I visited a builder of pumping stations who has no hand valve he can service himself. He needs a three-piece ball valve with ISO-K 63 flanges for the backing line of his vacuum pumps, to isolate the pump or a trap. We expect to sell 2,000 a year.

- Line ends to ISO 1609: 95 mm outside, 12 mm thick, recess 70 mm by 4.5 mm deep. The back has a groove for the claws, 2 mm deep and covering at least 80 to 90 mm diameter. The rim has a 3 mm groove for a retaining ring, centred 5 mm from the sealing face.
- Four claw clamps per flange, which stand up to 65 mm from the pipe's axis. Fingers need 20 mm above them.
- At most 185 mm face to face, 110 mm from the pipe's axis to the top, 190 mm swing from the valve's centre.
- At most 5 kg, as one person holds it while fitting clamps.
- Straight clear passage of at least 45 mm.
- From 1e-6 mbar to 1.5 bar absolute, shut against either side. Helium leak below 1e-9 mbar l/s, outward and across.
- Air, nitrogen, water vapour and some dust. Works at -20 to 60 °C and is baked at 150 °C; the handle may come off for that.
- Quarter turn, clockwise to shut, handle along the pipe when open. It stays where it is left. At most 150 N by hand; the end stops must survive 200 N at the handle's end.
- His fitters change all seals on a bench with ordinary spanners.

He has other lines with different flanges, so we would like to offer the same valve with other ends later. To sell at his price it must cost us no more than about 250 euros to make.

## Design

**What loads this valve**

Pressure hardly matters for strength. One atmosphere on an 85 mm barrel with a 3.5 mm wall gives 0.1 × 85 / (2 × 3.5) = 1.2 MPa. Shut against 1.5 bar absolute, the ball is pushed by 0.15 MPa on a 54.5 mm circle, or 350 N. That is too little to press a seat tight, so the seats need a preload of their own. The hardest mechanical case is a person leaning on the handle at a stop: 200 N at 170 mm is 34 N·m.

**Bore and ball**

The brief asks for 45 mm clear; I take 50. A full 63 mm bore would scale ball, body and caps by about (63/50)³ = 2, and the valve would pass 5 kg.

The ball's diameter follows from the shut position. The port's broken edge must stay off the seat. With a 72 mm ball, only 0.1° is left between the port edge and the seat's inner lip, so there is no room for a sealing band. At 76 mm there are 6.0°. The band, from 50 to 54.5 mm diameter, takes 4.7° of that and is 3.1 mm wide. If a stop is 2° out, 2.7 mm of the band still seals.

**Pressing the seats without a stiff stack**

The simple way is to crush solid PTFE seats between cap and ball. The band's axial area is 369 mm². At 500 MPa and 7 mm thick, that is 26 kN/mm, so a stack error of 0.15 mm changes the force by 4 kN. The valve would either leak or jam.

Instead each PTFE seat floats on an FKM O-ring, 54 × 4, squeezed from 4 to 3 mm. I estimate 1.0 kN, and 0.7 to 1.3 kN over the same error. The O-ring is spring and back seal in one, which also suits the price. 1.0 kN on 369 mm² is 2.7 MPa. The seat's hub stops 0.4 mm short of the pocket's floor, to leave room for growth in the bake.

At a friction of 0.1, the seats need 2 × 1.38 kN × 0.1 × 33 mm = 9 N·m. With the stem I expect 12, and 15 at the tight limit. That friction also holds the handle where it is left.

**Body, caps and ends**

A body milled from a 90 × 100 × 66 mm block starts as 4.7 kg of steel and, bored to 78, still weighs 2.2 kg. An investment casting in 304 stays below 1 kg and needs machining only where it seals or faces vacuum. At 2,000 a year it can carry its tooling. The end caps are cast too. Cavity and both seal grooves are turned in one set-up, and so are each cap's spigot, joint face and seat pocket.

The flange could be cast with the cap. I make it a separate ring, turned from thick tube, because another ring then gives another line end. It slips onto a 60.9 mm pilot and is TIG welded on the vacuum side, so no crevice opens into the vacuum.

Each cap meets the body metal to metal. A 78 × 2 O-ring beside the spigot is squeezed to 1.5 mm, or 25%.

**Bolts behind a flange**

Four M10 × 100 bolts pull the caps together. To enter straight past a 95 mm flange, their heads would need a circle of about 112 mm. At 6 kN the ears would then bend over 12.5 mm, at about 210 MPa, which is the yield of cast 304. On a 100 mm circle the arm is 6.5 mm and the stress 6000 × 6.5 / 325 = 120 MPa. So I keep 100 mm and lean the bolts in past the flange: a 9 mm reduced shank in a 12 mm hole allows it. 28.5 mm between plate and flange leaves room for that and for the claws, and gives 66 + 2 × (10 + 28.5 + 12) = 167 mm face to face.

The spigots are round, so the body could roll while the bolts are slack. An ear round one upper bolt and a rib beside the other keep the neck upright.

**Keeping the stem up and tight**

The stem goes in from inside, and its 23 mm collar cannot pass the 18 mm hole. Its blade turns the ball through a slot. When shut, the slot lies along the pipe, so the ball can move to its seat without bending the stem.

A 13 × 2 O-ring is the first barrier, with two PTFE packing rings above it. A gland screwed down rigidly would lose its load as PTFE creeps. Two disc springs under the stem nut give an estimated 0.9 kN, or 5 MPa on the packing. They also hold the stem up against vacuum, which pulls with only 21 N. The nut can follow the packing by 1.2 mm.

At a stop, the tab meets its lug 16.5 mm from the axis: 34 N·m / 16.5 mm = 2.1 kN. With the hand's force, 2.3 kN pushes the stem sideways. That gives about 150 MPa at the thread root, and 200 MPa at the O-ring groove if the packing gives no support. Annealed 304 yields near 205 MPa, so the stem is 17-4PH.

**A lever that clears the clamps**

A flat lever on the stem nut would have its grip 64 mm above the pipe's axis, in the clamps. I crank it up by 23.5 mm. The underside of the grip is then at 87.5 mm, 22.5 mm over the clamps, and its top at 94.5.

The lever is 3 mm 304 strip, laser cut and bent, so the stop tab costs one more bend. Quarter-hard strip is needed: I estimate that tab and crank bear about 40 N·m in it, and half that annealed. The grip is soft PVC, moulded on. It cannot be baked, nor can the nylon in the lever nut, so both come off. The tie nuts are all metal and stay.

The tab meets its lug over 7.5 mm of height, so 2.1 kN on 7.5 × 3 mm is 93 MPa. Over 3 mm of height it would be 230 MPa, above the yield of cast 304, and the lug would take a set. The lug is 7 mm thick and stands on the barrel as well as against the neck, whose wall is only 3 mm beside the packing. Its joint with the neck, 9.6 × 12 mm, would by itself see 2.1 kN × 6.9 mm / 184 mm³ = 79 MPa in bending, and 12 MPa in pull.

So long a tab twists the lever's foot harder. Flared at one edge it would be 18 mm wide at its bend and bear about 35 N·m, hardly more than the 34 it gets. I flare it at both, to the strip's full 25 mm.

**Rooms that must be pumped**

A 3 mm hole joins the ball's slot to its bore, so the cavity is pumped while the valve is open. A notch in each seat pocket and a slit in the stem's PTFE bush do the same for the spaces at the O-rings. Tie bolts, tie nuts, the lever's lock nut, disc springs and O-rings are bought.

**Putting it together**

1. Weld flanges to caps and clean them; lean the bolts into one cap.
2. Push the stem with bush and O-ring up through the neck. Add packing, gland, springs and stem nut; draw the nut down until the springs lie flat, then ease it.
3. With the stem at shut, slide the ball onto the blade and turn it to open.
4. Fit seals and seats in the caps, and the caps on the body.
5. Tighten the nuts crosswise to 12 N·m above their running torque: 12 / (0.2 × 0.010) = 6 kN.
6. Fit the lever and its lock nut.

**Check against the brief**

- Line ends: met, 95 × 12, recess 70 × 4.5, rim groove as given; the claw groove runs from 76 to 90.
- Length 167 of 185, height 94.5 of 110, swing 170 of 190 mm: met.
- Finger room: met, 22.5 mm where 20 are needed, and still 21.3 once the stem nut has followed the packing all the way.
- Mass: met, about 4 kg of the 5 allowed.
- Passage: met, 50 mm against 45.
- Pressure range, sealing both ways and helium leak: to be tested.
- Gases, -20 to 60 °C: stainless steel, PTFE and FKM suit them; to be tested cold and with dust.
- Bake at 150 °C: to be tested, without lever and lever nut. If a seat sets by 0.3 mm, I estimate that 0.5 kN remains.
- Quarter turn, clockwise, handle along the pipe when open: met, 90° between the lugs; their cast faces need checking at assembly.
- Stays where left: to be tested.
- Hand force: to be tested. 15 N·m at 130 mm is 115 N.
- Stops at 200 N: to be tested. By the sums the lugs see about 93 MPa, against 210 at yield, and the lever bears about 40 N·m against 34.
- Service with ordinary spanners: missed in part. They undo everything, but the tie nuts need a torque wrench on closing. Before release the caps' ears must become thick enough for whatever pull a fitter gives an M10 nut by feel, and the narrow faces under heads and nuts and round the body seals must bear it too; how thick has to be worked out, and it costs weight and some of the 18 mm still free in length.
- Other ends later: met in part, by the separate flange for ends up to 95 mm across; a wider one would keep the bolts from leaning in. For those, studs with a nut at each end must replace the bolts, as they go in from the body's side. What keeps a stud from turning while its lock nuts are run on has to be worked out.
- 250 euros: not costed yet; that has to be done before release, with quotes for 2,000 a year. Castings, a laser-cut lever and O-rings as seat springs serve it.

The model doesn't have the changes named above yet: it still has the thin ears and narrow faces, and bolts instead of studs.

Weak spots: leaning on a stop presses the stem into its soft packing; whether the neck needs a firmer guide there has to be worked out before release. The ears bear only about 9 kN a bolt, so the nuts need a torque wrench. The bolts' free ends leave 14.5 mm behind one flange for the claws, to be tried with his clamps. The shut ball traps over 0.1 litre of gas, which the line receives on opening. That stays open until the builder is asked whether his pumps and traps bear it.

design.py (build123d, millimetres) builds the pieces and their assembly, and ends with product, the parts list, where each made piece names the folder of its shop programs. Its other words: bodies: what moves as one, the first standing still; joins: how the copies of a body hold; joints: a tree, each at 0 in the pose drawn; holds_by: the pair that keeps a setting, or hand, or load; stops: copies that meet at the end of a range; order: each copy with the way it comes from, and how far; show: about six seconds of the product at work; stands: false if it is held, hung or bolted down; mounted: what a wall, door or bench holds; part_of: the larger machine; yearly: how many are made in a year; spec: the ratings, loads, sizes and flows of such a product; turn: leaves its place by turning.

FILE: design.py
"""Three-piece vacuum ball valve: 50 mm bore, ISO-K 63 flanges, hand lever. It stands open."""
from math import asin, cos, hypot, radians, sin, sqrt, tan

from build123d import *


BORE, FACE_TO_FACE = 50, 167
EDGE = 0.4  # break on turned edges
PLAY = 0.1  # off each spigot and drive flat

# Flange: ISO-K 63 to ISO 1609; its claw groove runs in to 76, past the standard's 80
FLANGE_D, FLANGE_T = 95, 12
RECESS_D, RECESS_H = 70, 4.5
CLAW_OD, CLAW_ID, CLAW_H = 90, 76, 2
RIM_GROOVE_W, RIM_GROOVE_AT = 3, 5

# Body; heights count from the pipe's axis
BODY_L, BARREL_D = 66, 85
BAND_D, BAND_W, BAND_SLOPE = 88, 8, 0.5
PAD_W, PAD_FOOT_W = 20, 24
PANEL_D, PANEL_W, PANEL_FOOT_W = 87.4, 16, 28
FIELD_L, FIELD_W, FIELD_H, FIELD_R = 22, 14, 0.3, 1.5
NECK_D, NECK_TOP, NECK_BLEND = 28, 55, 2.5
LUG_TOP, LUG_T, LUG_REACH = 54, 3.5, 20.5
STOP_LUG_W, LATCH_LUG_W = 7, 10
GUIDE_T, GUIDE_R, GUIDE_HOLE = 8, 9, 11
RIB_T, RIB_TOP, RIB_REACH = 5, 38, 30
CAST_EDGE, LUG_EDGE = 0.8, 0.5
CAVITY_D = 78
CORD = 2  # of body and stem seals; all O-rings are drawn unsqueezed
SEAL_GROOVE_D, SEAL_GROOVE_H = 83.2, 1.5  # squeezes the body seal by 25%

# End cap and tie bolts
PLATE_D, PLATE_T = 87, 10
EAR_R, EAR_TAPER, EAR_HOLE, EAR_BACK = 9.5, 10, 12, 0.5
CAP_NECK_D, CAP_BLEND = 63, 3
MOUTH_D, MOUTH_H, LIP_H = 55, 4.5, 0.6
SOCKET_D = 61
SPIGOT_H, SPIGOT_FIT_H, NOSE_D = 9, 5, 75  # the nose backs the seat's whole rim
NOTCH_D, NOTCH_H = 8, 0.5
BOLT_CIRCLE, BOLT_ANGLES = 100, (45, 135, 225, 315)
BOLT_D, BOLT_PITCH, BOLT_L, SHANK_D = 10, 1.5, 100, 9
BOLT_THREAD_L = 26  # ISO 4015
HEAD_AF, HEAD_H = 16, 6.4
TIE_NUT_H, TIE_CROWN_H, TIE_CROWN_D = 7, 3, 15.5  # ISO 7042 M10, all metal to bear baking

# Ball and seats
BALL_D, PORT_R = 76, 0.5  # shut, the seats overlap the ports by 6 degrees
SLOT_W, SLOT_FLOOR, VENT_D = 8, 31.5, 3
SEAT_D, SEAT_RIM_T = 65, 7
SEAT_BAND_D, SEAT_RAMP = 54.5, 10  # the ball bears on a band 3 wide; a ramp leads its ports onto it
# Each seat floats on an O-ring, which seals its back and presses it on the ball with 1 kN (0.7 to 1.3 over a stack of +-0.15)
SEAT_HUB_D, SEAT_CORD, SEAT_GROOVE_H, SEAT_FLOAT = 54, 4, 3, 0.4  # squeezes it by 25%

# Stem and its seals, from below
BLADE_GAP, BLADE_H = 0.7, 6
COLLAR_D, COLLAR_T, SPOTFACE_D = 23, 2, 23.5
BUSH_D, BUSH_L, BUSH_FLANGE_T, SLIT_W = 18, 3.5, 1, 1.5
STEM_D, STEM_PLAY = 16, 0.06
LAND_D, LAND_H, LEAD_H, LEAD_ANGLE = 16.3, 3.5, 1, 30  # the stem runs in bush and packing, clear of this land
RING_BORE, RING_GROOVE_D, RING_GROOVE_W = 13, 13.2, 2.7  # squeezes the stem's O-ring by 22%
BOX_D, PACKING_T, PACKINGS, PACKING_GRIP = 22, 2, 2, 0.04
GLAND_D, GLAND_T = 21.6, 2.6
SPRING_D, SPRING_BORE, SPRING_T, SPRING_FREE_H, SPRING_H = 21, 14.2, 1, 1.35, 1.1  # drawn as fitted, at 0.9 kN
TAKE_UP = 1.2  # how far the stem nut can follow the packing
STEM_NUT_AF, STEM_NUT_HEX_H, STEM_NUT_H, STEM_NUT_NECK_D = 22, 3.5, 9, 19
TIP_D, TIP_AF, TIP_CHAMFER, STEM_TOP = 14, 9, 1, 83.5
TIP_PITCH = 1.5
NUT_AF, NUT_HEX_H, NUT_H, NUT_CROWN_D, NUT_TURN = 22, 10, 14, 21, 18  # DIN 985 M14
NUT_LIP_D, INSERT_D, INSERT_T = 16.5, 18.5, 3.2

# Lever and sleeve
LEVER_T, LEVER_W, LEVER_REACH = 3, 25, 168
CRANK_AT, CRANK_RISE, CRANK_ANGLE = 20, 23.5, 45
BEND_R = 3  # one radius for all three bends
TAB_AT, TAB_W, TAB_DROP, TAB_ROOT_R = 15, 11, 20, 2  # the tab bears on its lug over 7.5 of height
FLARE_DROP = 10.5  # above the stop lugs the tab flares to the strip's full width
SLEEVE_WALL, SLEEVE_FROM = 2, 38
PIN_D, PINS_AT = 3, (80, 120, 160)
TRAVEL = 90

AXIS_Z = FLANGE_D / 2
CAP_L = (FACE_TO_FACE - BODY_L) / 2 - RECESS_H
CAP_SHOULDER = (FACE_TO_FACE - BODY_L) / 2 - FLANGE_T
POCKET_H = SEAT_RIM_T + SEAT_GROOVE_H
SEAT_FRONT = BODY_L / 2 - SPIGOT_H
SEAT_STEP = SEAT_FRONT + SEAT_RIM_T
SEAT_BACK = SEAT_FRONT + POCKET_H - SEAT_FLOAT
SEAT_BAND_Z = sqrt(BALL_D**2 - SEAT_BAND_D**2) / 2
SEAT_MOUTH_D = SEAT_BAND_D + 2 * (SEAT_BAND_Z - SEAT_FRONT) / tan(asin(SEAT_BAND_D / BALL_D) - radians(SEAT_RAMP))
STEM_FOOT = SLOT_FLOOR + BLADE_GAP
COLLAR_TOP = STEM_FOOT + BLADE_H + COLLAR_T
SPOTFACE_Z = COLLAR_TOP + BUSH_FLANGE_T
BUSH_TOP = COLLAR_TOP + BUSH_L
LAND_Z = BUSH_TOP + LEAD_H
BOX_FLOOR = LAND_Z + LAND_H
GLAND_Z = BOX_FLOOR + PACKINGS * PACKING_T
SPRING_Z = GLAND_Z + GLAND_T
SHANK_TOP = SPRING_Z - TAKE_UP - PLAY
STEM_NUT_Z = SPRING_Z + 2 * SPRING_H
LEVER_Z = STEM_NUT_Z + STEM_NUT_H
THREAD_END, FLATS_END = STEM_NUT_Z - TAKE_UP, LEVER_Z - TAKE_UP
KNEE_AT = CRANK_AT + CRANK_RISE / tan(radians(CRANK_ANGLE))
ON_BASE = (Align.CENTER, Align.CENTER, Align.MIN)


def disc(d, z0, z1, bore=0):
    """A disc or ring about Z."""
    with BuildPart(mode=Mode.PRIVATE) as part:
        with BuildSketch(Plane.XY.offset(z0)):
            Circle(d / 2)
            if bore:
                Circle(bore / 2, mode=Mode.SUBTRACT)
        extrude(amount=z1 - z0)
    return part.part


def hexagon(af, z0, z1):
    """A hexagon with its flats facing Y and its corners chamfered at 30 degrees."""
    drop = af / 4 * tan(radians(30))
    with BuildPart(mode=Mode.PRIVATE) as part:
        with BuildSketch(Plane.XY.offset(z0)):
            RegularPolygon(af / 2, 6, major_radius=False)
        extrude(amount=z1 - z0)
        for z, way in ((z0, 1), (z1, -1)):
            r = af / 2 - PLAY
            with BuildSketch(Plane.XZ):
                Polygon((r, z), (r + af / 4, z), (r + af / 4, z + way * drop), align=None)
            revolve(axis=Axis.Z, mode=Mode.SUBTRACT)
    return part.part


def rims(part, *places):
    """The circular edges about Z at these (diameter, height)."""
    circles = part.edges().filter_by(GeomType.CIRCLE)
    return [e for e in circles for d, z in places if abs(2 * e.radius - d) + (e.arc_center - Vector(0, 0, z)).length < 1e-3]


def barrel_pad(d, width, foot, x0, x1):
    """A raised strip along the top of the barrel, with sloping sides."""
    top = sqrt(d**2 - width**2) / 2
    with BuildPart(mode=Mode.PRIVATE) as part:
        with BuildSketch(Plane.YZ.offset(x0)):
            with BuildLine():
                Polyline((-width / 2, top), (-foot / 2, CAVITY_D / 2), (foot / 2, CAVITY_D / 2), (width / 2, top))
                ThreePointArc((width / 2, top), (0, d / 2), (-width / 2, top))
            make_face()
        extrude(amount=x1 - x0)
    return part.part


def guide_ear():
    """The upper rear tie bolt passes through this ear."""
    bolt = BOLT_CIRCLE / 2 * sin(radians(BOLT_ANGLES[0]))
    with BuildPart(mode=Mode.PRIVATE) as ear:
        with BuildSketch(Plane.YZ):
            with Locations((bolt, bolt)):
                Circle(GUIDE_R)
                Rectangle(bolt, 2 * GUIDE_R, align=(Align.MAX, Align.CENTER))
            Rectangle(BOLT_CIRCLE / 2, 2 * GUIDE_R, BOLT_ANGLES[0], align=(Align.MIN, Align.CENTER))
        extrude(amount=GUIDE_T / 2, both=True)
        fillet(ear.faces().filter_by(Axis.X).edges(), CAST_EDGE)
        with Locations(Plane.YZ * Pos(bolt, bolt)):
            Hole(GUIDE_HOLE / 2)
    return ear.part


def neck_lugs():
    """At each end of travel a lug for a latch, which this valve lacks, lies under the lever."""
    with BuildPart(mode=Mode.PRIVATE) as lugs:
        with BuildSketch(Plane.XY.offset(LUG_TOP)):
            Rectangle(LUG_REACH, LATCH_LUG_W, align=(Align.MAX, Align.CENTER))
        extrude(amount=-LUG_T)
        fillet(lugs.edges(), LUG_EDGE)
        mirror(about=Plane((0, 0, 0), z_dir=(1, 1, 0)))
    return lugs.part


def stop_lugs():
    """At each end of travel one of these lies beside the lever's tab."""
    with BuildPart(mode=Mode.PRIVATE) as lugs:
        with Locations((0, TAB_W / 2, 0)):  # the stop for open
            Box(LUG_REACH, STOP_LUG_W, LUG_TOP, align=(Align.MIN, Align.MIN, Align.MIN))
        fillet(lugs.edges(), LUG_EDGE)
        mirror(about=Plane((0, 0, 0), z_dir=(1, 1, 0)))
    return lugs.part


def make_body():
    end, band = BODY_L / 2, BODY_L / 2 - BAND_W
    with BuildPart() as body:
        # Barrel with a band at each end
        with BuildSketch():
            Polygon((0, 0), (end, 0), (end, BAND_D / 2), (band, BAND_D / 2), (band - BAND_SLOPE, BARREL_D / 2), (0, BARREL_D / 2), align=None)
            mirror(about=Plane.YZ)
        revolve(axis=Axis.X)
        # Stem neck with its lugs
        Cylinder(NECK_D / 2, NECK_TOP, align=ON_BASE)
        fillet(body.edges(Select.NEW), NECK_BLEND)
        add(neck_lugs())
        fillet(body.edges(Select.NEW), LUG_EDGE)
        # The guide ear and a rib beside the upper front bolt keep the neck upright while the bolts are slack
        add(guide_ear())
        fillet(body.edges(Select.NEW), CAST_EDGE)
        Box(RIB_T, RIB_REACH, RIB_TOP, align=(Align.CENTER, Align.MAX, Align.MIN))
        # The stop lugs stand on the barrel and against the neck
        add(stop_lugs())
        # Pad from the neck to one band
        add(barrel_pad(BAND_D, PAD_W, PAD_FOOT_W, -band, 0))
        # Marking panels, each with a sunk field
        with BuildSketch(mode=Mode.PRIVATE) as outline:
            RectangleRounded(FIELD_L, FIELD_W, FIELD_R)
        field = extrude(outline.sketch, BAND_D, mode=Mode.PRIVATE) - Rot(Y=90) * disc(PANEL_D - 2 * FIELD_H, -end, end)
        with Locations(Rot(X=90), Rot(X=-90)):
            add(barrel_pad(PANEL_D, PANEL_W, PANEL_FOOT_W, -band, band) - field)
        # Ball cavity and the body seals' grooves
        Cylinder(CAVITY_D / 2, BODY_L, rotation=(0, 90, 0), mode=Mode.SUBTRACT)
        with Locations(Rot(Y=90), Rot(Y=-90)):
            add(disc(SEAL_GROOVE_D, end - SEAL_GROOVE_H, end), mode=Mode.SUBTRACT)
        # Stem bore: the bush's seat from inside, the O-ring's lead-in and land, the packing box
        for d, top in ((SPOTFACE_D, SPOTFACE_Z), (BUSH_D, BUSH_TOP), (LAND_D, BOX_FLOOR)):
            add(disc(d, 0, top), mode=Mode.SUBTRACT)
        with Locations((0, 0, BUSH_TOP)):
            Cone(LAND_D / 2 + LEAD_H * tan(radians(LEAD_ANGLE)), LAND_D / 2, LEAD_H, align=ON_BASE, mode=Mode.SUBTRACT)
        add(disc(BOX_D, BOX_FLOOR, NECK_TOP), mode=Mode.SUBTRACT)
        chamfer(rims(body, (NECK_D, NECK_TOP), (BOX_D, NECK_TOP)), EDGE)
    return body.part


def make_end_cap():
    """Z points away from the body; the joint face is z = 0."""
    with BuildPart() as cap:
        # Plate with four ears
        with BuildSketch(mode=Mode.PRIVATE) as ear:
            with BuildLine():
                tip = CenterArc((BOLT_CIRCLE / 2, 0), EAR_R, EAR_TAPER - 90, 180 - 2 * EAR_TAPER)
                Polyline(tip @ 1, tip @ 1 + (tip % 1) * 2 * EAR_R, tip @ 0 - (tip % 0) * 2 * EAR_R, tip @ 0)
            make_face()
        with BuildSketch(Plane.XY.offset(EAR_BACK)) as plate:
            Circle(PLATE_D / 2)
            with PolarLocations(0, len(BOLT_ANGLES), BOLT_ANGLES[0]):
                add(ear.sketch)
            fillet([v for v in plate.vertices() if abs(hypot(v.X, v.Y) - PLATE_D / 2) < PLAY < abs(v.Y)], CAST_EDGE)
        extrude(amount=PLATE_T - EAR_BACK)
        fillet(cap.faces().filter_by(Axis.Z).edges(), CAST_EDGE)
        add(disc(PLATE_D, 0, PLATE_T / 2))
        # Neck, and the pilot for the flange
        add(disc(CAP_NECK_D, PLATE_T, CAP_SHOULDER))
        fillet(rims(cap, (CAP_NECK_D, PLATE_T)), CAP_BLEND)
        add(disc(SOCKET_D - PLAY, CAP_SHOULDER, CAP_L))
        # Lip that is fused to the flange on the vacuum side
        with BuildSketch(Plane.XZ):
            with BuildLine():
                foot = Line((MOUTH_D / 2, CAP_L), ((SOCKET_D - PLAY) / 2, CAP_L))
                SagittaArc(foot @ 0, foot @ 1, LIP_H)
            make_face()
        revolve(axis=Axis.Z)
        # Spigot with the seat's pocket
        add(disc(CAVITY_D - PLAY, -SPIGOT_FIT_H, 0))
        add(disc(NOSE_D, -SPIGOT_H, 0))
        add(disc(SEAT_D, -SPIGOT_H, POCKET_H - SPIGOT_H), mode=Mode.SUBTRACT)
        chamfer(rims(cap, (CAVITY_D - PLAY, -SPIGOT_FIT_H), (NOSE_D, -SPIGOT_H), (SEAT_D, -SPIGOT_H)), EDGE)
        # A notch in the pocket's wall lets the room outside the seat's O-ring be pumped
        with Locations(((SEAT_D - NOTCH_D) / 2 + NOTCH_H, 0)):
            add(disc(NOTCH_D, -SPIGOT_H, 0), mode=Mode.SUBTRACT)
        # Bore with a flared mouth
        add(disc(BORE, -SPIGOT_H, CAP_L), mode=Mode.SUBTRACT)
        with Locations((0, 0, CAP_L - MOUTH_H)):
            Cone(BORE / 2, MOUTH_D / 2, MOUTH_H, align=ON_BASE, mode=Mode.SUBTRACT)
        with PolarLocations(BOLT_CIRCLE / 2, len(BOLT_ANGLES), BOLT_ANGLES[0]):
            Hole(EAR_HOLE / 2)
    return cap.part


def make_flange():
    """The back is z = 0, the sealing face is on top."""
    with BuildPart() as flange:
        add(disc(FLANGE_D, 0, FLANGE_T, SOCKET_D))
        add(disc(RECESS_D, FLANGE_T - RECESS_H, FLANGE_T), mode=Mode.SUBTRACT)
        add(disc(CLAW_OD, 0, CLAW_H, CLAW_ID), mode=Mode.SUBTRACT)
        with Locations((0, 0, FLANGE_T - RIM_GROOVE_AT)):
            Torus(FLANGE_D / 2, RIM_GROOVE_W / 2, mode=Mode.SUBTRACT)
        chamfer(rims(flange, (FLANGE_D, 0), (FLANGE_D, FLANGE_T), (RECESS_D, FLANGE_T), (SOCKET_D, 0)), EDGE)
    return flange.part


def make_ball():
    """The bore lies along Z and the slot faces X; shut, the slot lies along the pipe and lets the ball float."""
    port = sqrt(BALL_D**2 - BORE**2) / 2
    with BuildPart() as ball:
        Sphere(BALL_D / 2)
        Hole(BORE / 2)
        fillet(rims(ball, (BORE, port), (BORE, -port)), PORT_R)
        with BuildSketch(Plane.YZ.offset(SLOT_FLOOR)):
            Rectangle(BALL_D, SLOT_W)
        extrude(amount=BALL_D / 2, mode=Mode.SUBTRACT)
        # The vent lets the cavity be pumped while the valve is open
        with BuildSketch(Plane.YZ):
            Circle(VENT_D / 2)
        extrude(amount=BALL_D / 2, mode=Mode.SUBTRACT)
    return ball.part


def make_seat():
    """The origin is the ball's centre."""
    rim = SEAT_D - PLAY
    with BuildPart() as seat:
        # Rim, and the hub that carries the O-ring
        add(disc(rim, SEAT_FRONT, SEAT_STEP, BORE))
        add(disc(SEAT_HUB_D, SEAT_STEP, SEAT_BACK, BORE))
        chamfer(rims(seat, (rim, SEAT_FRONT), (rim, SEAT_STEP)), EDGE)
        # Sealing band and ramp
        lip, band = (BORE / 2, sqrt(BALL_D**2 - BORE**2) / 2), (SEAT_BAND_D / 2, SEAT_BAND_Z)
        with BuildSketch(Plane.XZ):
            with BuildLine():
                RadiusArc(lip, band, BALL_D / 2)
                Polyline(band, (SEAT_MOUTH_D / 2, SEAT_FRONT), (0, SEAT_FRONT), (0, lip[1]), lip)
            make_face()
        revolve(axis=Axis.Z, mode=Mode.SUBTRACT)
    return seat.part


def make_stem():
    """The origin is the ball's centre."""
    with BuildPart() as stem:
        add(disc(COLLAR_D, STEM_FOOT, COLLAR_TOP))
        add(disc(STEM_D - STEM_PLAY, COLLAR_TOP, SHANK_TOP))
        add(disc(TIP_D, SHANK_TOP, STEM_TOP))
        add(disc(COLLAR_D, LAND_Z, LAND_Z + RING_GROOVE_W, RING_GROOVE_D), mode=Mode.SUBTRACT)
        chamfer(rims(stem, (STEM_D - STEM_PLAY, SHANK_TOP)), EDGE)
        chamfer(rims(stem, (TIP_D, STEM_TOP)), TIP_CHAMFER)
        # Blade for the ball's slot
        with BuildSketch(Plane.XY.offset(STEM_FOOT)):
            Rectangle(2 * COLLAR_D, 2 * COLLAR_D)
            Rectangle(SLOT_W - PLAY, 2 * COLLAR_D, mode=Mode.SUBTRACT)
        extrude(amount=BLADE_H, mode=Mode.SUBTRACT)
        # Flats for the lever
        with BuildSketch(Plane.XY.offset(FLATS_END)):
            Rectangle(COLLAR_D, COLLAR_D)
            Rectangle(COLLAR_D, TIP_AF - PLAY, mode=Mode.SUBTRACT)
        extrude(amount=STEM_TOP - FLATS_END, mode=Mode.SUBTRACT)
    return stem.part


def make_stem_bush():
    """Thrust washer and lower bearing in one. The slit vents the room under the O-ring, and lets the bush grow when baked."""
    with BuildPart() as bush:
        Cylinder(COLLAR_D / 2, BUSH_FLANGE_T, align=ON_BASE)
        Cylinder((BUSH_D - STEM_PLAY) / 2, BUSH_L, align=ON_BASE)
        Hole(STEM_D / 2)
        Box(COLLAR_D, SLIT_W, BUSH_L, align=(Align.MIN, Align.CENTER, Align.MIN), mode=Mode.SUBTRACT)
    return bush.part


def make_packing_ring():
    """Turned a little tight on stem and box; the gland spreads it further."""
    with BuildPart() as ring:
        Cylinder((BOX_D + PACKING_GRIP) / 2, PACKING_T, align=ON_BASE)
        Hole((STEM_D - STEM_PLAY - PACKING_GRIP) / 2)
    return ring.part


def make_gland():
    """Rides on the stem, clear of the box."""
    with BuildPart() as gland:
        Cylinder(GLAND_D / 2, GLAND_T, align=ON_BASE)
        Hole(STEM_D / 2)
    return gland.part


def make_disc_spring():
    """Stands on its inner edge."""
    inner, outer = SPRING_BORE / 2, SPRING_D / 2
    with BuildPart() as spring:
        with BuildSketch(Plane.XZ):
            Polygon((inner, 0), (outer, SPRING_H - SPRING_T), (outer, SPRING_H), (inner, SPRING_T), align=None)
        revolve(axis=Axis.Z)
    return spring.part


def make_stem_nut():
    """Loads the springs and so holds the stem up against vacuum. The lever sits on its neck, and the lever nut locks it."""
    with BuildPart() as nut:
        add(hexagon(STEM_NUT_AF, 0, STEM_NUT_HEX_H))
        add(disc(STEM_NUT_NECK_D, 0, STEM_NUT_H))
        Hole(TIP_D / 2)
    return nut.part


def make_lever():
    """The underside at the stem is z = 0."""
    low, high, tab = LEVER_T / 2, LEVER_T / 2 + CRANK_RISE, TAB_AT + LEVER_T / 2
    side = LEVER_W / 2
    with BuildPart() as lever:
        # Stop tab, foot, crank and grip
        with BuildSketch(Plane.XZ):
            with BuildLine():
                FilletPolyline((tab, -TAB_DROP), (tab, low), (-CRANK_AT, low), (-KNEE_AT, high), (-LEVER_REACH - side, high), radius=BEND_R + low)
            trace(line_width=LEVER_T)
        extrude(amount=LEVER_W, both=True)
        # Outline from above
        with BuildSketch():
            with BuildLine():
                Polyline((side - LEVER_REACH, -side), (2 * TAB_AT, -side), (2 * TAB_AT, side), (side - LEVER_REACH, side))
                CenterArc((side - LEVER_REACH, 0), side, 90, 180)
            make_face()
        extrude(amount=2 * CRANK_RISE, both=True, mode=Mode.INTERSECT)
        # The tab narrows from its bend to the end that meets the lugs
        for way in (1, -1):
            with BuildSketch(Plane((0, 0, 0), x_dir=(0, way, 0), z_dir=(way, 0, 0))):
                Polygon((side, -BEND_R), (TAB_W / 2, -FLARE_DROP), (TAB_W / 2, -TAB_DROP), (side, -TAB_DROP), align=None)
                fillet(vertices().sort_by(Axis.Y)[-2], TAB_ROOT_R)
            extrude(amount=2 * TAB_AT, both=True, mode=Mode.SUBTRACT)
        # Two-flat hole for the stem
        with BuildSketch():
            Circle(TIP_D / 2 + PLAY)
            Rectangle(LEVER_W, TIP_AF, mode=Mode.INTERSECT)
        extrude(amount=LEVER_T, mode=Mode.SUBTRACT)
    return lever.part


def make_sleeve():
    width, thickness = LEVER_W + 2 * SLEEVE_WALL, LEVER_T + 2 * SLEEVE_WALL
    foot = Vector(-CRANK_AT, 0, LEVER_T / 2)
    knee, tip = (Vector(x, 0, foot.Z + CRANK_RISE) for x in (-KNEE_AT, LEVER_W / 2 - LEVER_REACH))
    with BuildPart() as sleeve:
        with BuildLine():
            FilletPolyline(foot, knee, tip, radius=BEND_R + LEVER_T / 2)
        with BuildSketch(Plane(foot, x_dir=(0, 1, 0), z_dir=knee - foot)):
            RectangleRounded(width, thickness, LEVER_T)
        sweep()
        with BuildSketch(Plane(tip, x_dir=(0, 1, 0), z_dir=(1, 0, 0))):
            RectangleRounded(width, thickness, LEVER_T)
            split(bisect_by=Plane.YZ)
        revolve(axis=Axis(tip, (0, 0, 1)), revolution_arc=180)
        split(bisect_by=Plane.YZ.offset(-SLEEVE_FROM), keep=Keep.BOTTOM)
        fillet(sleeve.faces().sort_by(Axis.X)[-1].edges(), SLEEVE_WALL / 2)
        add(make_lever(), mode=Mode.SUBTRACT)
        # Holes underneath, left by the pins that prop the lever in the mould
        with Locations(*[(-x, 0, CRANK_RISE) for x in PINS_AT]):
            add(disc(PIN_D, -SLEEVE_WALL, 0), mode=Mode.SUBTRACT)
    return sleeve.part


def make_tie_bolt():
    with BuildPart() as bolt:
        add(hexagon(HEAD_AF, 0, HEAD_H))
        add(disc(SHANK_D, -BOLT_L, 0))
        add(disc(BOLT_D, -BOLT_L, BOLT_THREAD_L - BOLT_L))
        chamfer(rims(bolt, (BOLT_D, -BOLT_L)), BOLT_PITCH / 2)
    return bolt.part


def make_tie_nut():
    with BuildPart() as nut:
        add(hexagon(HEAD_AF, 0, TIE_NUT_H))
        add(disc(TIE_CROWN_D, TIE_NUT_H, TIE_NUT_H + TIE_CROWN_H))
        fillet(rims(nut, (TIE_CROWN_D, TIE_NUT_H + TIE_CROWN_H)), TIE_CROWN_H / 2)
        Hole(BOLT_D / 2)
    return nut.part


def make_lever_nut():
    with BuildPart() as nut:
        add(hexagon(NUT_AF, 0, NUT_HEX_H))
        add(disc(NUT_CROWN_D, NUT_HEX_H, NUT_H, NUT_LIP_D))
        fillet(rims(nut, (NUT_CROWN_D, NUT_H)), INSERT_T / 2)
        add(make_nut_insert(), mode=Mode.SUBTRACT)
        Hole(TIP_D / 2)
    return nut.part


def make_nut_insert():
    return disc(INSERT_D, NUT_HEX_H, NUT_HEX_H + INSERT_T, TIP_D)


def make_o_ring(bore, cord=CORD):
    with BuildPart() as ring:
        Torus((bore + cord) / 2, cord / 2)
    return ring.part


if __name__ == "__main__":
    centre = Location((0, 0, AXIS_Z))
    ends = [centre * Rot(Y=-90), centre * Rot(Y=90)]
    ears = [Rot(Z=angle) * Pos(BOLT_CIRCLE / 2, 0, BODY_L / 2 + PLATE_T) * Rot(Z=90) for angle in BOLT_ANGLES]
    on_lever = centre * Pos(Z=LEVER_Z + LEVER_T) * Rot(Z=NUT_TURN)
    cap, flange, seat, seal = make_end_cap(), make_flange(), make_seat(), make_o_ring(CAVITY_D)
    bolt, nut, packing = make_tie_bolt(), make_tie_nut(), make_packing_ring()
    seat_seal, spring = make_o_ring(SEAT_HUB_D, SEAT_CORD), make_disc_spring()
    assembly = Compound(children=[
        centre * make_body(),  # Body-1
        *[end * Pos(Z=BODY_L / 2) * cap for end in ends],  # End cap
        *[end * Pos(Z=BODY_L / 2 + CAP_SHOULDER) * flange for end in ends],  # Flange
        *[end * seat for end in ends],  # Seat
        *[end * Pos(Z=SEAT_STEP + SEAT_GROOVE_H / 2) * seat_seal for end in ends],  # Seat seal
        *[end * Pos(Z=(BODY_L - SEAL_GROOVE_H) / 2) * seal for end in ends],  # Body seal
        *[ends[0] * ear * bolt for ear in ears],  # Tie bolt
        *[ends[1] * ear * nut for ear in ears],  # Tie nut
        ends[0] * make_ball(),  # Ball-1
        centre * make_stem(),  # Stem-1
        centre * Pos(Z=COLLAR_TOP) * make_stem_bush(),  # Stem bush-1
        centre * Pos(Z=LAND_Z + RING_GROOVE_W / 2) * make_o_ring(RING_BORE),  # Stem seal-1
        *[centre * Pos(Z=BOX_FLOOR + k * PACKING_T) * packing for k in range(PACKINGS)],  # Packing ring
        centre * Pos(Z=GLAND_Z) * make_gland(),  # Gland-1
        *[centre * Pos(Z=SPRING_Z + SPRING_H) * Rot(X=turn) * spring for turn in (180, 0)],  # Disc spring
        centre * Pos(Z=STEM_NUT_Z) * Rot(Z=90) * make_stem_nut(),  # Stem nut-1
        centre * Pos(Z=LEVER_Z) * make_lever(),  # Lever-1
        centre * Pos(Z=LEVER_Z) * make_sleeve(),  # Sleeve-1
        on_lever * make_lever_nut(),  # Lever nut-1
        on_lever * make_nut_insert(),  # Nut insert-1
    ])


def thread(male, d, pitch, z0, z1):
    return [{"male": male, "d": d, "pitch": pitch, "from": [0, 0, z0], "to": [0, 0, z1]}]


def made(folder, material="stainless steel 304", finish="stainless steel", **more):
    return {"folder": folder, "material": material, "finish": finish, **more}


def bolt_step(number, angle, tilt=8.5):
    """A tie bolt leans in its ear, so that its head passes the flange."""
    out = Vector(0, sin(radians(angle)), cos(radians(angle)))
    along = Vector(-cos(radians(tilt)), 0, 0) + out * sin(radians(tilt))
    heel = Vector(-BODY_L / 2 - PLATE_T, 0, AXIS_Z) + out * (BOLT_CIRCLE + HEAD_AF) / 2
    slack = (EAR_HOLE - SHANK_D) / 2 - PLAY
    return {"put": [f"Tie bolt-{number}"], "turn": {"at": heel, "axis": out.cross(Vector(1, 0, 0)), "angle": tilt},
            "path": [along * PLATE_T + out * slack, along * CAP_L, out * -slack / 2, along * BOLT_L]}


LOCK_NUT = "DIN 985 M14x1.5 nylon-insert nut, A2"
product = {
    "name": "Three-piece vacuum ball valve, ISO-K 63",
    "yearly": 2000,
    "pieces": {
        # Body, end caps and ball are CF8, the cast grade of 304
        "Body": made("body"),
        "End cap": made("end_cap"),
        "Flange": made("flange", finish="polished stainless steel"),
        "Ball": made("ball", finish="polished stainless steel"),
        "Seat": made("seat", "PTFE", "white plastic"),
        "Stem": made("stem", "stainless steel 17-4PH", threads=thread(True, TIP_D, TIP_PITCH, STEM_TOP, THREAD_END)),
        "Stem bush": made("stem_bush", "PTFE", "white plastic"),
        "Packing ring": made("packing_ring", "PTFE", "white plastic"),
        "Gland": made("gland"),
        "Stem nut": made("stem_nut", threads=thread(False, TIP_D, TIP_PITCH, 0, STEM_NUT_H)),
        "Lever": made("lever"),  # quarter-hard strip
        "Sleeve": made("sleeve", "PVC", "#1c48c0 plastic"),  # plasticised PVC
        "Body seal": {"bought": f"ORING {CAVITY_D}x{CORD}", "material": "rubber FKM"},
        "Seat seal": {"bought": f"ORING {SEAT_HUB_D}x{SEAT_CORD}", "material": "rubber FKM"},  # 80 Shore A
        "Stem seal": {"bought": f"ORING {RING_BORE}x{CORD}", "material": "rubber FKM"},
        "Disc spring": {"bought": f"disc spring for valve stems {SPRING_D} x {SPRING_BORE} x {SPRING_T}, free height {SPRING_FREE_H}",
                        "material": "stainless spring steel 301", "finish": "stainless steel"},
        "Tie bolt": {"bought": "ISO 4015 M10x100 hexagon bolt with reduced shank, A2-70", "material": "stainless steel 304", "finish": "stainless steel",
                     "threads": thread(True, BOLT_D, BOLT_PITCH, BOLT_THREAD_L - BOLT_L, -BOLT_L)},
        "Tie nut": {"bought": "ISO 7042 M10 all-metal lock nut, A2", "material": "stainless steel 304", "finish": "stainless steel",
                    "threads": thread(False, BOLT_D, BOLT_PITCH, 0, TIE_NUT_H + TIE_CROWN_H)},
        "Lever nut": {"bought": LOCK_NUT, "material": "stainless steel 304", "finish": "stainless steel",
                      "threads": thread(False, TIP_D, TIP_PITCH, 0, NUT_HEX_H)},
        "Nut insert": {"bought": LOCK_NUT, "material": "PA6", "finish": "#1c3c9c plastic"},
    },
    "bodies": {"housing": [], "rotor": ["Ball-1", "Stem-1", "Stem seal-1", "Gland-1", "Disc spring-1", "Disc spring-2", "Stem nut-1",
                                        "Lever-1", "Sleeve-1", "Lever nut-1", "Nut insert-1"]},
    "joins": [
        *[[f"Flange-{n}", f"End cap-{n}", "weld"] for n in (1, 2)],  # TIG, on the vacuum side
        ["Sleeve-1", "Lever-1", "overmould"],
        ["Nut insert-1", "Lever nut-1", "crimp"],  # under the nut's rolled lip, as bought
    ],
    "joints": [{"name": "valve", "type": "hinge", "on": "housing", "moves": "rotor", "at": [0, 0, AXIS_Z], "axis": [0, 0, -1],
                "range": [0, TRAVEL], "holds_by": ["Seat-1", "Ball-1"]}],  # both seats and the packing hold it, with 12 N m
    "stops": [{"joint": "valve", "at": angle, "between": ["Lever-1", "Body-1"]} for angle in (0, TRAVEL)],
    "order": [
        # The O-rings get a film of vacuum grease, which also keeps the seats in their caps
        {"group": "head end", "steps": [
            {"put": ["End cap-1"]},
            {"put": ["Flange-1"], "from": [-1, 0, 0], "travel": 20},
            *[bolt_step(n, angle) for n, angle in enumerate(BOLT_ANGLES, 1)],
            {"put": ["Seat seal-1", "Body seal-1"], "from": [1, 0, 0], "travel": 110},
            {"put": ["Seat-1"], "from": [1, 0, 0], "travel": 110}]},
        {"group": "nut end", "steps": [
            {"put": ["End cap-2"]},
            {"put": ["Flange-2"], "from": [1, 0, 0], "travel": 20},
            {"put": ["Seat seal-2", "Body seal-2"], "from": [-1, 0, 0], "travel": 20},
            {"put": ["Seat-2"], "from": [-1, 0, 0], "travel": 20}]},
        {"group": "stem", "steps": [
            {"put": ["Stem-1"]},
            {"put": ["Stem bush-1"], "from": [0, 0, 1], "travel": 50},
            {"put": ["Stem seal-1"], "from": [0, 0, 1], "travel": 50}]},  # over a thimble that covers the thread
        {"group": "lever", "steps": [
            {"put": ["Lever-1"]},
            {"put": ["Sleeve-1"], "from": [-1, 0, 0], "travel": 140}]},  # moulded round the lever, not slid on
        {"put": ["Body-1"]},
        {"put": ["@stem"], "path": [[0, 0, -55], [60, 0, 0]]},
        # The stem nut is greased, drawn down until the springs lie flat and the packing is bedded, and eased by a fifth of a turn
        *[{"put": [copy], "from": [0, 0, 1], "travel": 45}
          for copy in ("Packing ring-1", "Packing ring-2", "Gland-1", "Disc spring-1", "Disc spring-2", "Stem nut-1")],
        # The ball slides onto the blade with the stem at shut; the stem then turns to open with it
        {"put": ["Ball-1"], "turn": {"at": [0, 0, AXIS_Z], "axis": [0, 0, -1], "angle": TRAVEL}, "from": [1, 0, 0], "travel": 80},
        {"put": ["@head end"], "from": [-1, 0, 0], "travel": 100},
        {"put": ["@nut end"], "from": [1, 0, 0], "travel": 40},
        # Greased and tightened crosswise to 12 N m over each lock nut's own running torque, for 5 to 7.5 kN a bolt.
        # The joint faces meet at 0.5 kN a bolt, and the cast ears bear 9
        *[{"put": [f"Tie nut-{n}"], "path": [[16, 0, 0], [0, 30 * sin(radians(a)), -30 * cos(radians(a))]]} for n, a in enumerate(BOLT_ANGLES, 1)],
        {"put": ["@lever"], "from": [0, 0, 1], "travel": 40},
        {"put": ["Lever nut-1", "Nut insert-1"], "from": [0, 0, 1], "travel": 30},  # tightened to 20 N m while the lever is held
    ],
    "show": [{"move": {"valve": TRAVEL}, "seconds": 2.5}, {"move": {"valve": TRAVEL}, "seconds": 1}, {"move": {"valve": 0}, "seconds": 2.5}],
    "stands": False, "mounted": ["Flange-1", "Flange-2"], "part_of": "vacuum pump's backing line",
    "spec": {
        "mates": [[f"Flange-{n}", "ISO-K63 flange", [way * FACE_TO_FACE / 2, 0, AXIS_Z], [way, 0, 0]] for n, way in ((1, -1), (2, 1))],
        "vacuum": ["Body-1", "End cap-1", "End cap-2", "Flange-1", "Flange-2"],
        "wetted": ["Body-1", "End cap-1", "End cap-2", "Flange-1", "Flange-2", "Ball-1", "Seat-1", "Seat-2", "Stem-1",
                   "Stem bush-1", "Stem seal-1", "Seat seal-1", "Seat seal-2", "Body seal-1", "Body seal-2"],
        "mbar": 1e-6, "bar": 1.5, "bake_c": 150, "range_c": [-20, 60], "meets": ["air", "N2", "water vapour"],  # bar absolute; baked without lever and lever nut
        "size": [LEVER_REACH + SLEEVE_WALL + FACE_TO_FACE / 2, FLANGE_D, None], "grams": 4000,
        "flows": [{"of": "air", "bar": 1, "in": [FLANGE_T - FACE_TO_FACE / 2, 0, AXIS_Z], "out": [FACE_TO_FACE / 2 - FLANGE_T, 0, AXIS_Z],
                   "open": {"valve": 0}, "shut": {"valve": TRAVEL}, "bore": BORE}],
        "work": [{"drive": "valve", "by": "hand", "out": "valve", "travel": TRAVEL}],
        "loads": [{"joint": "valve", "newton_metres": 20}, {"in": "Body-1", "bar": 1.5}],
    },
}
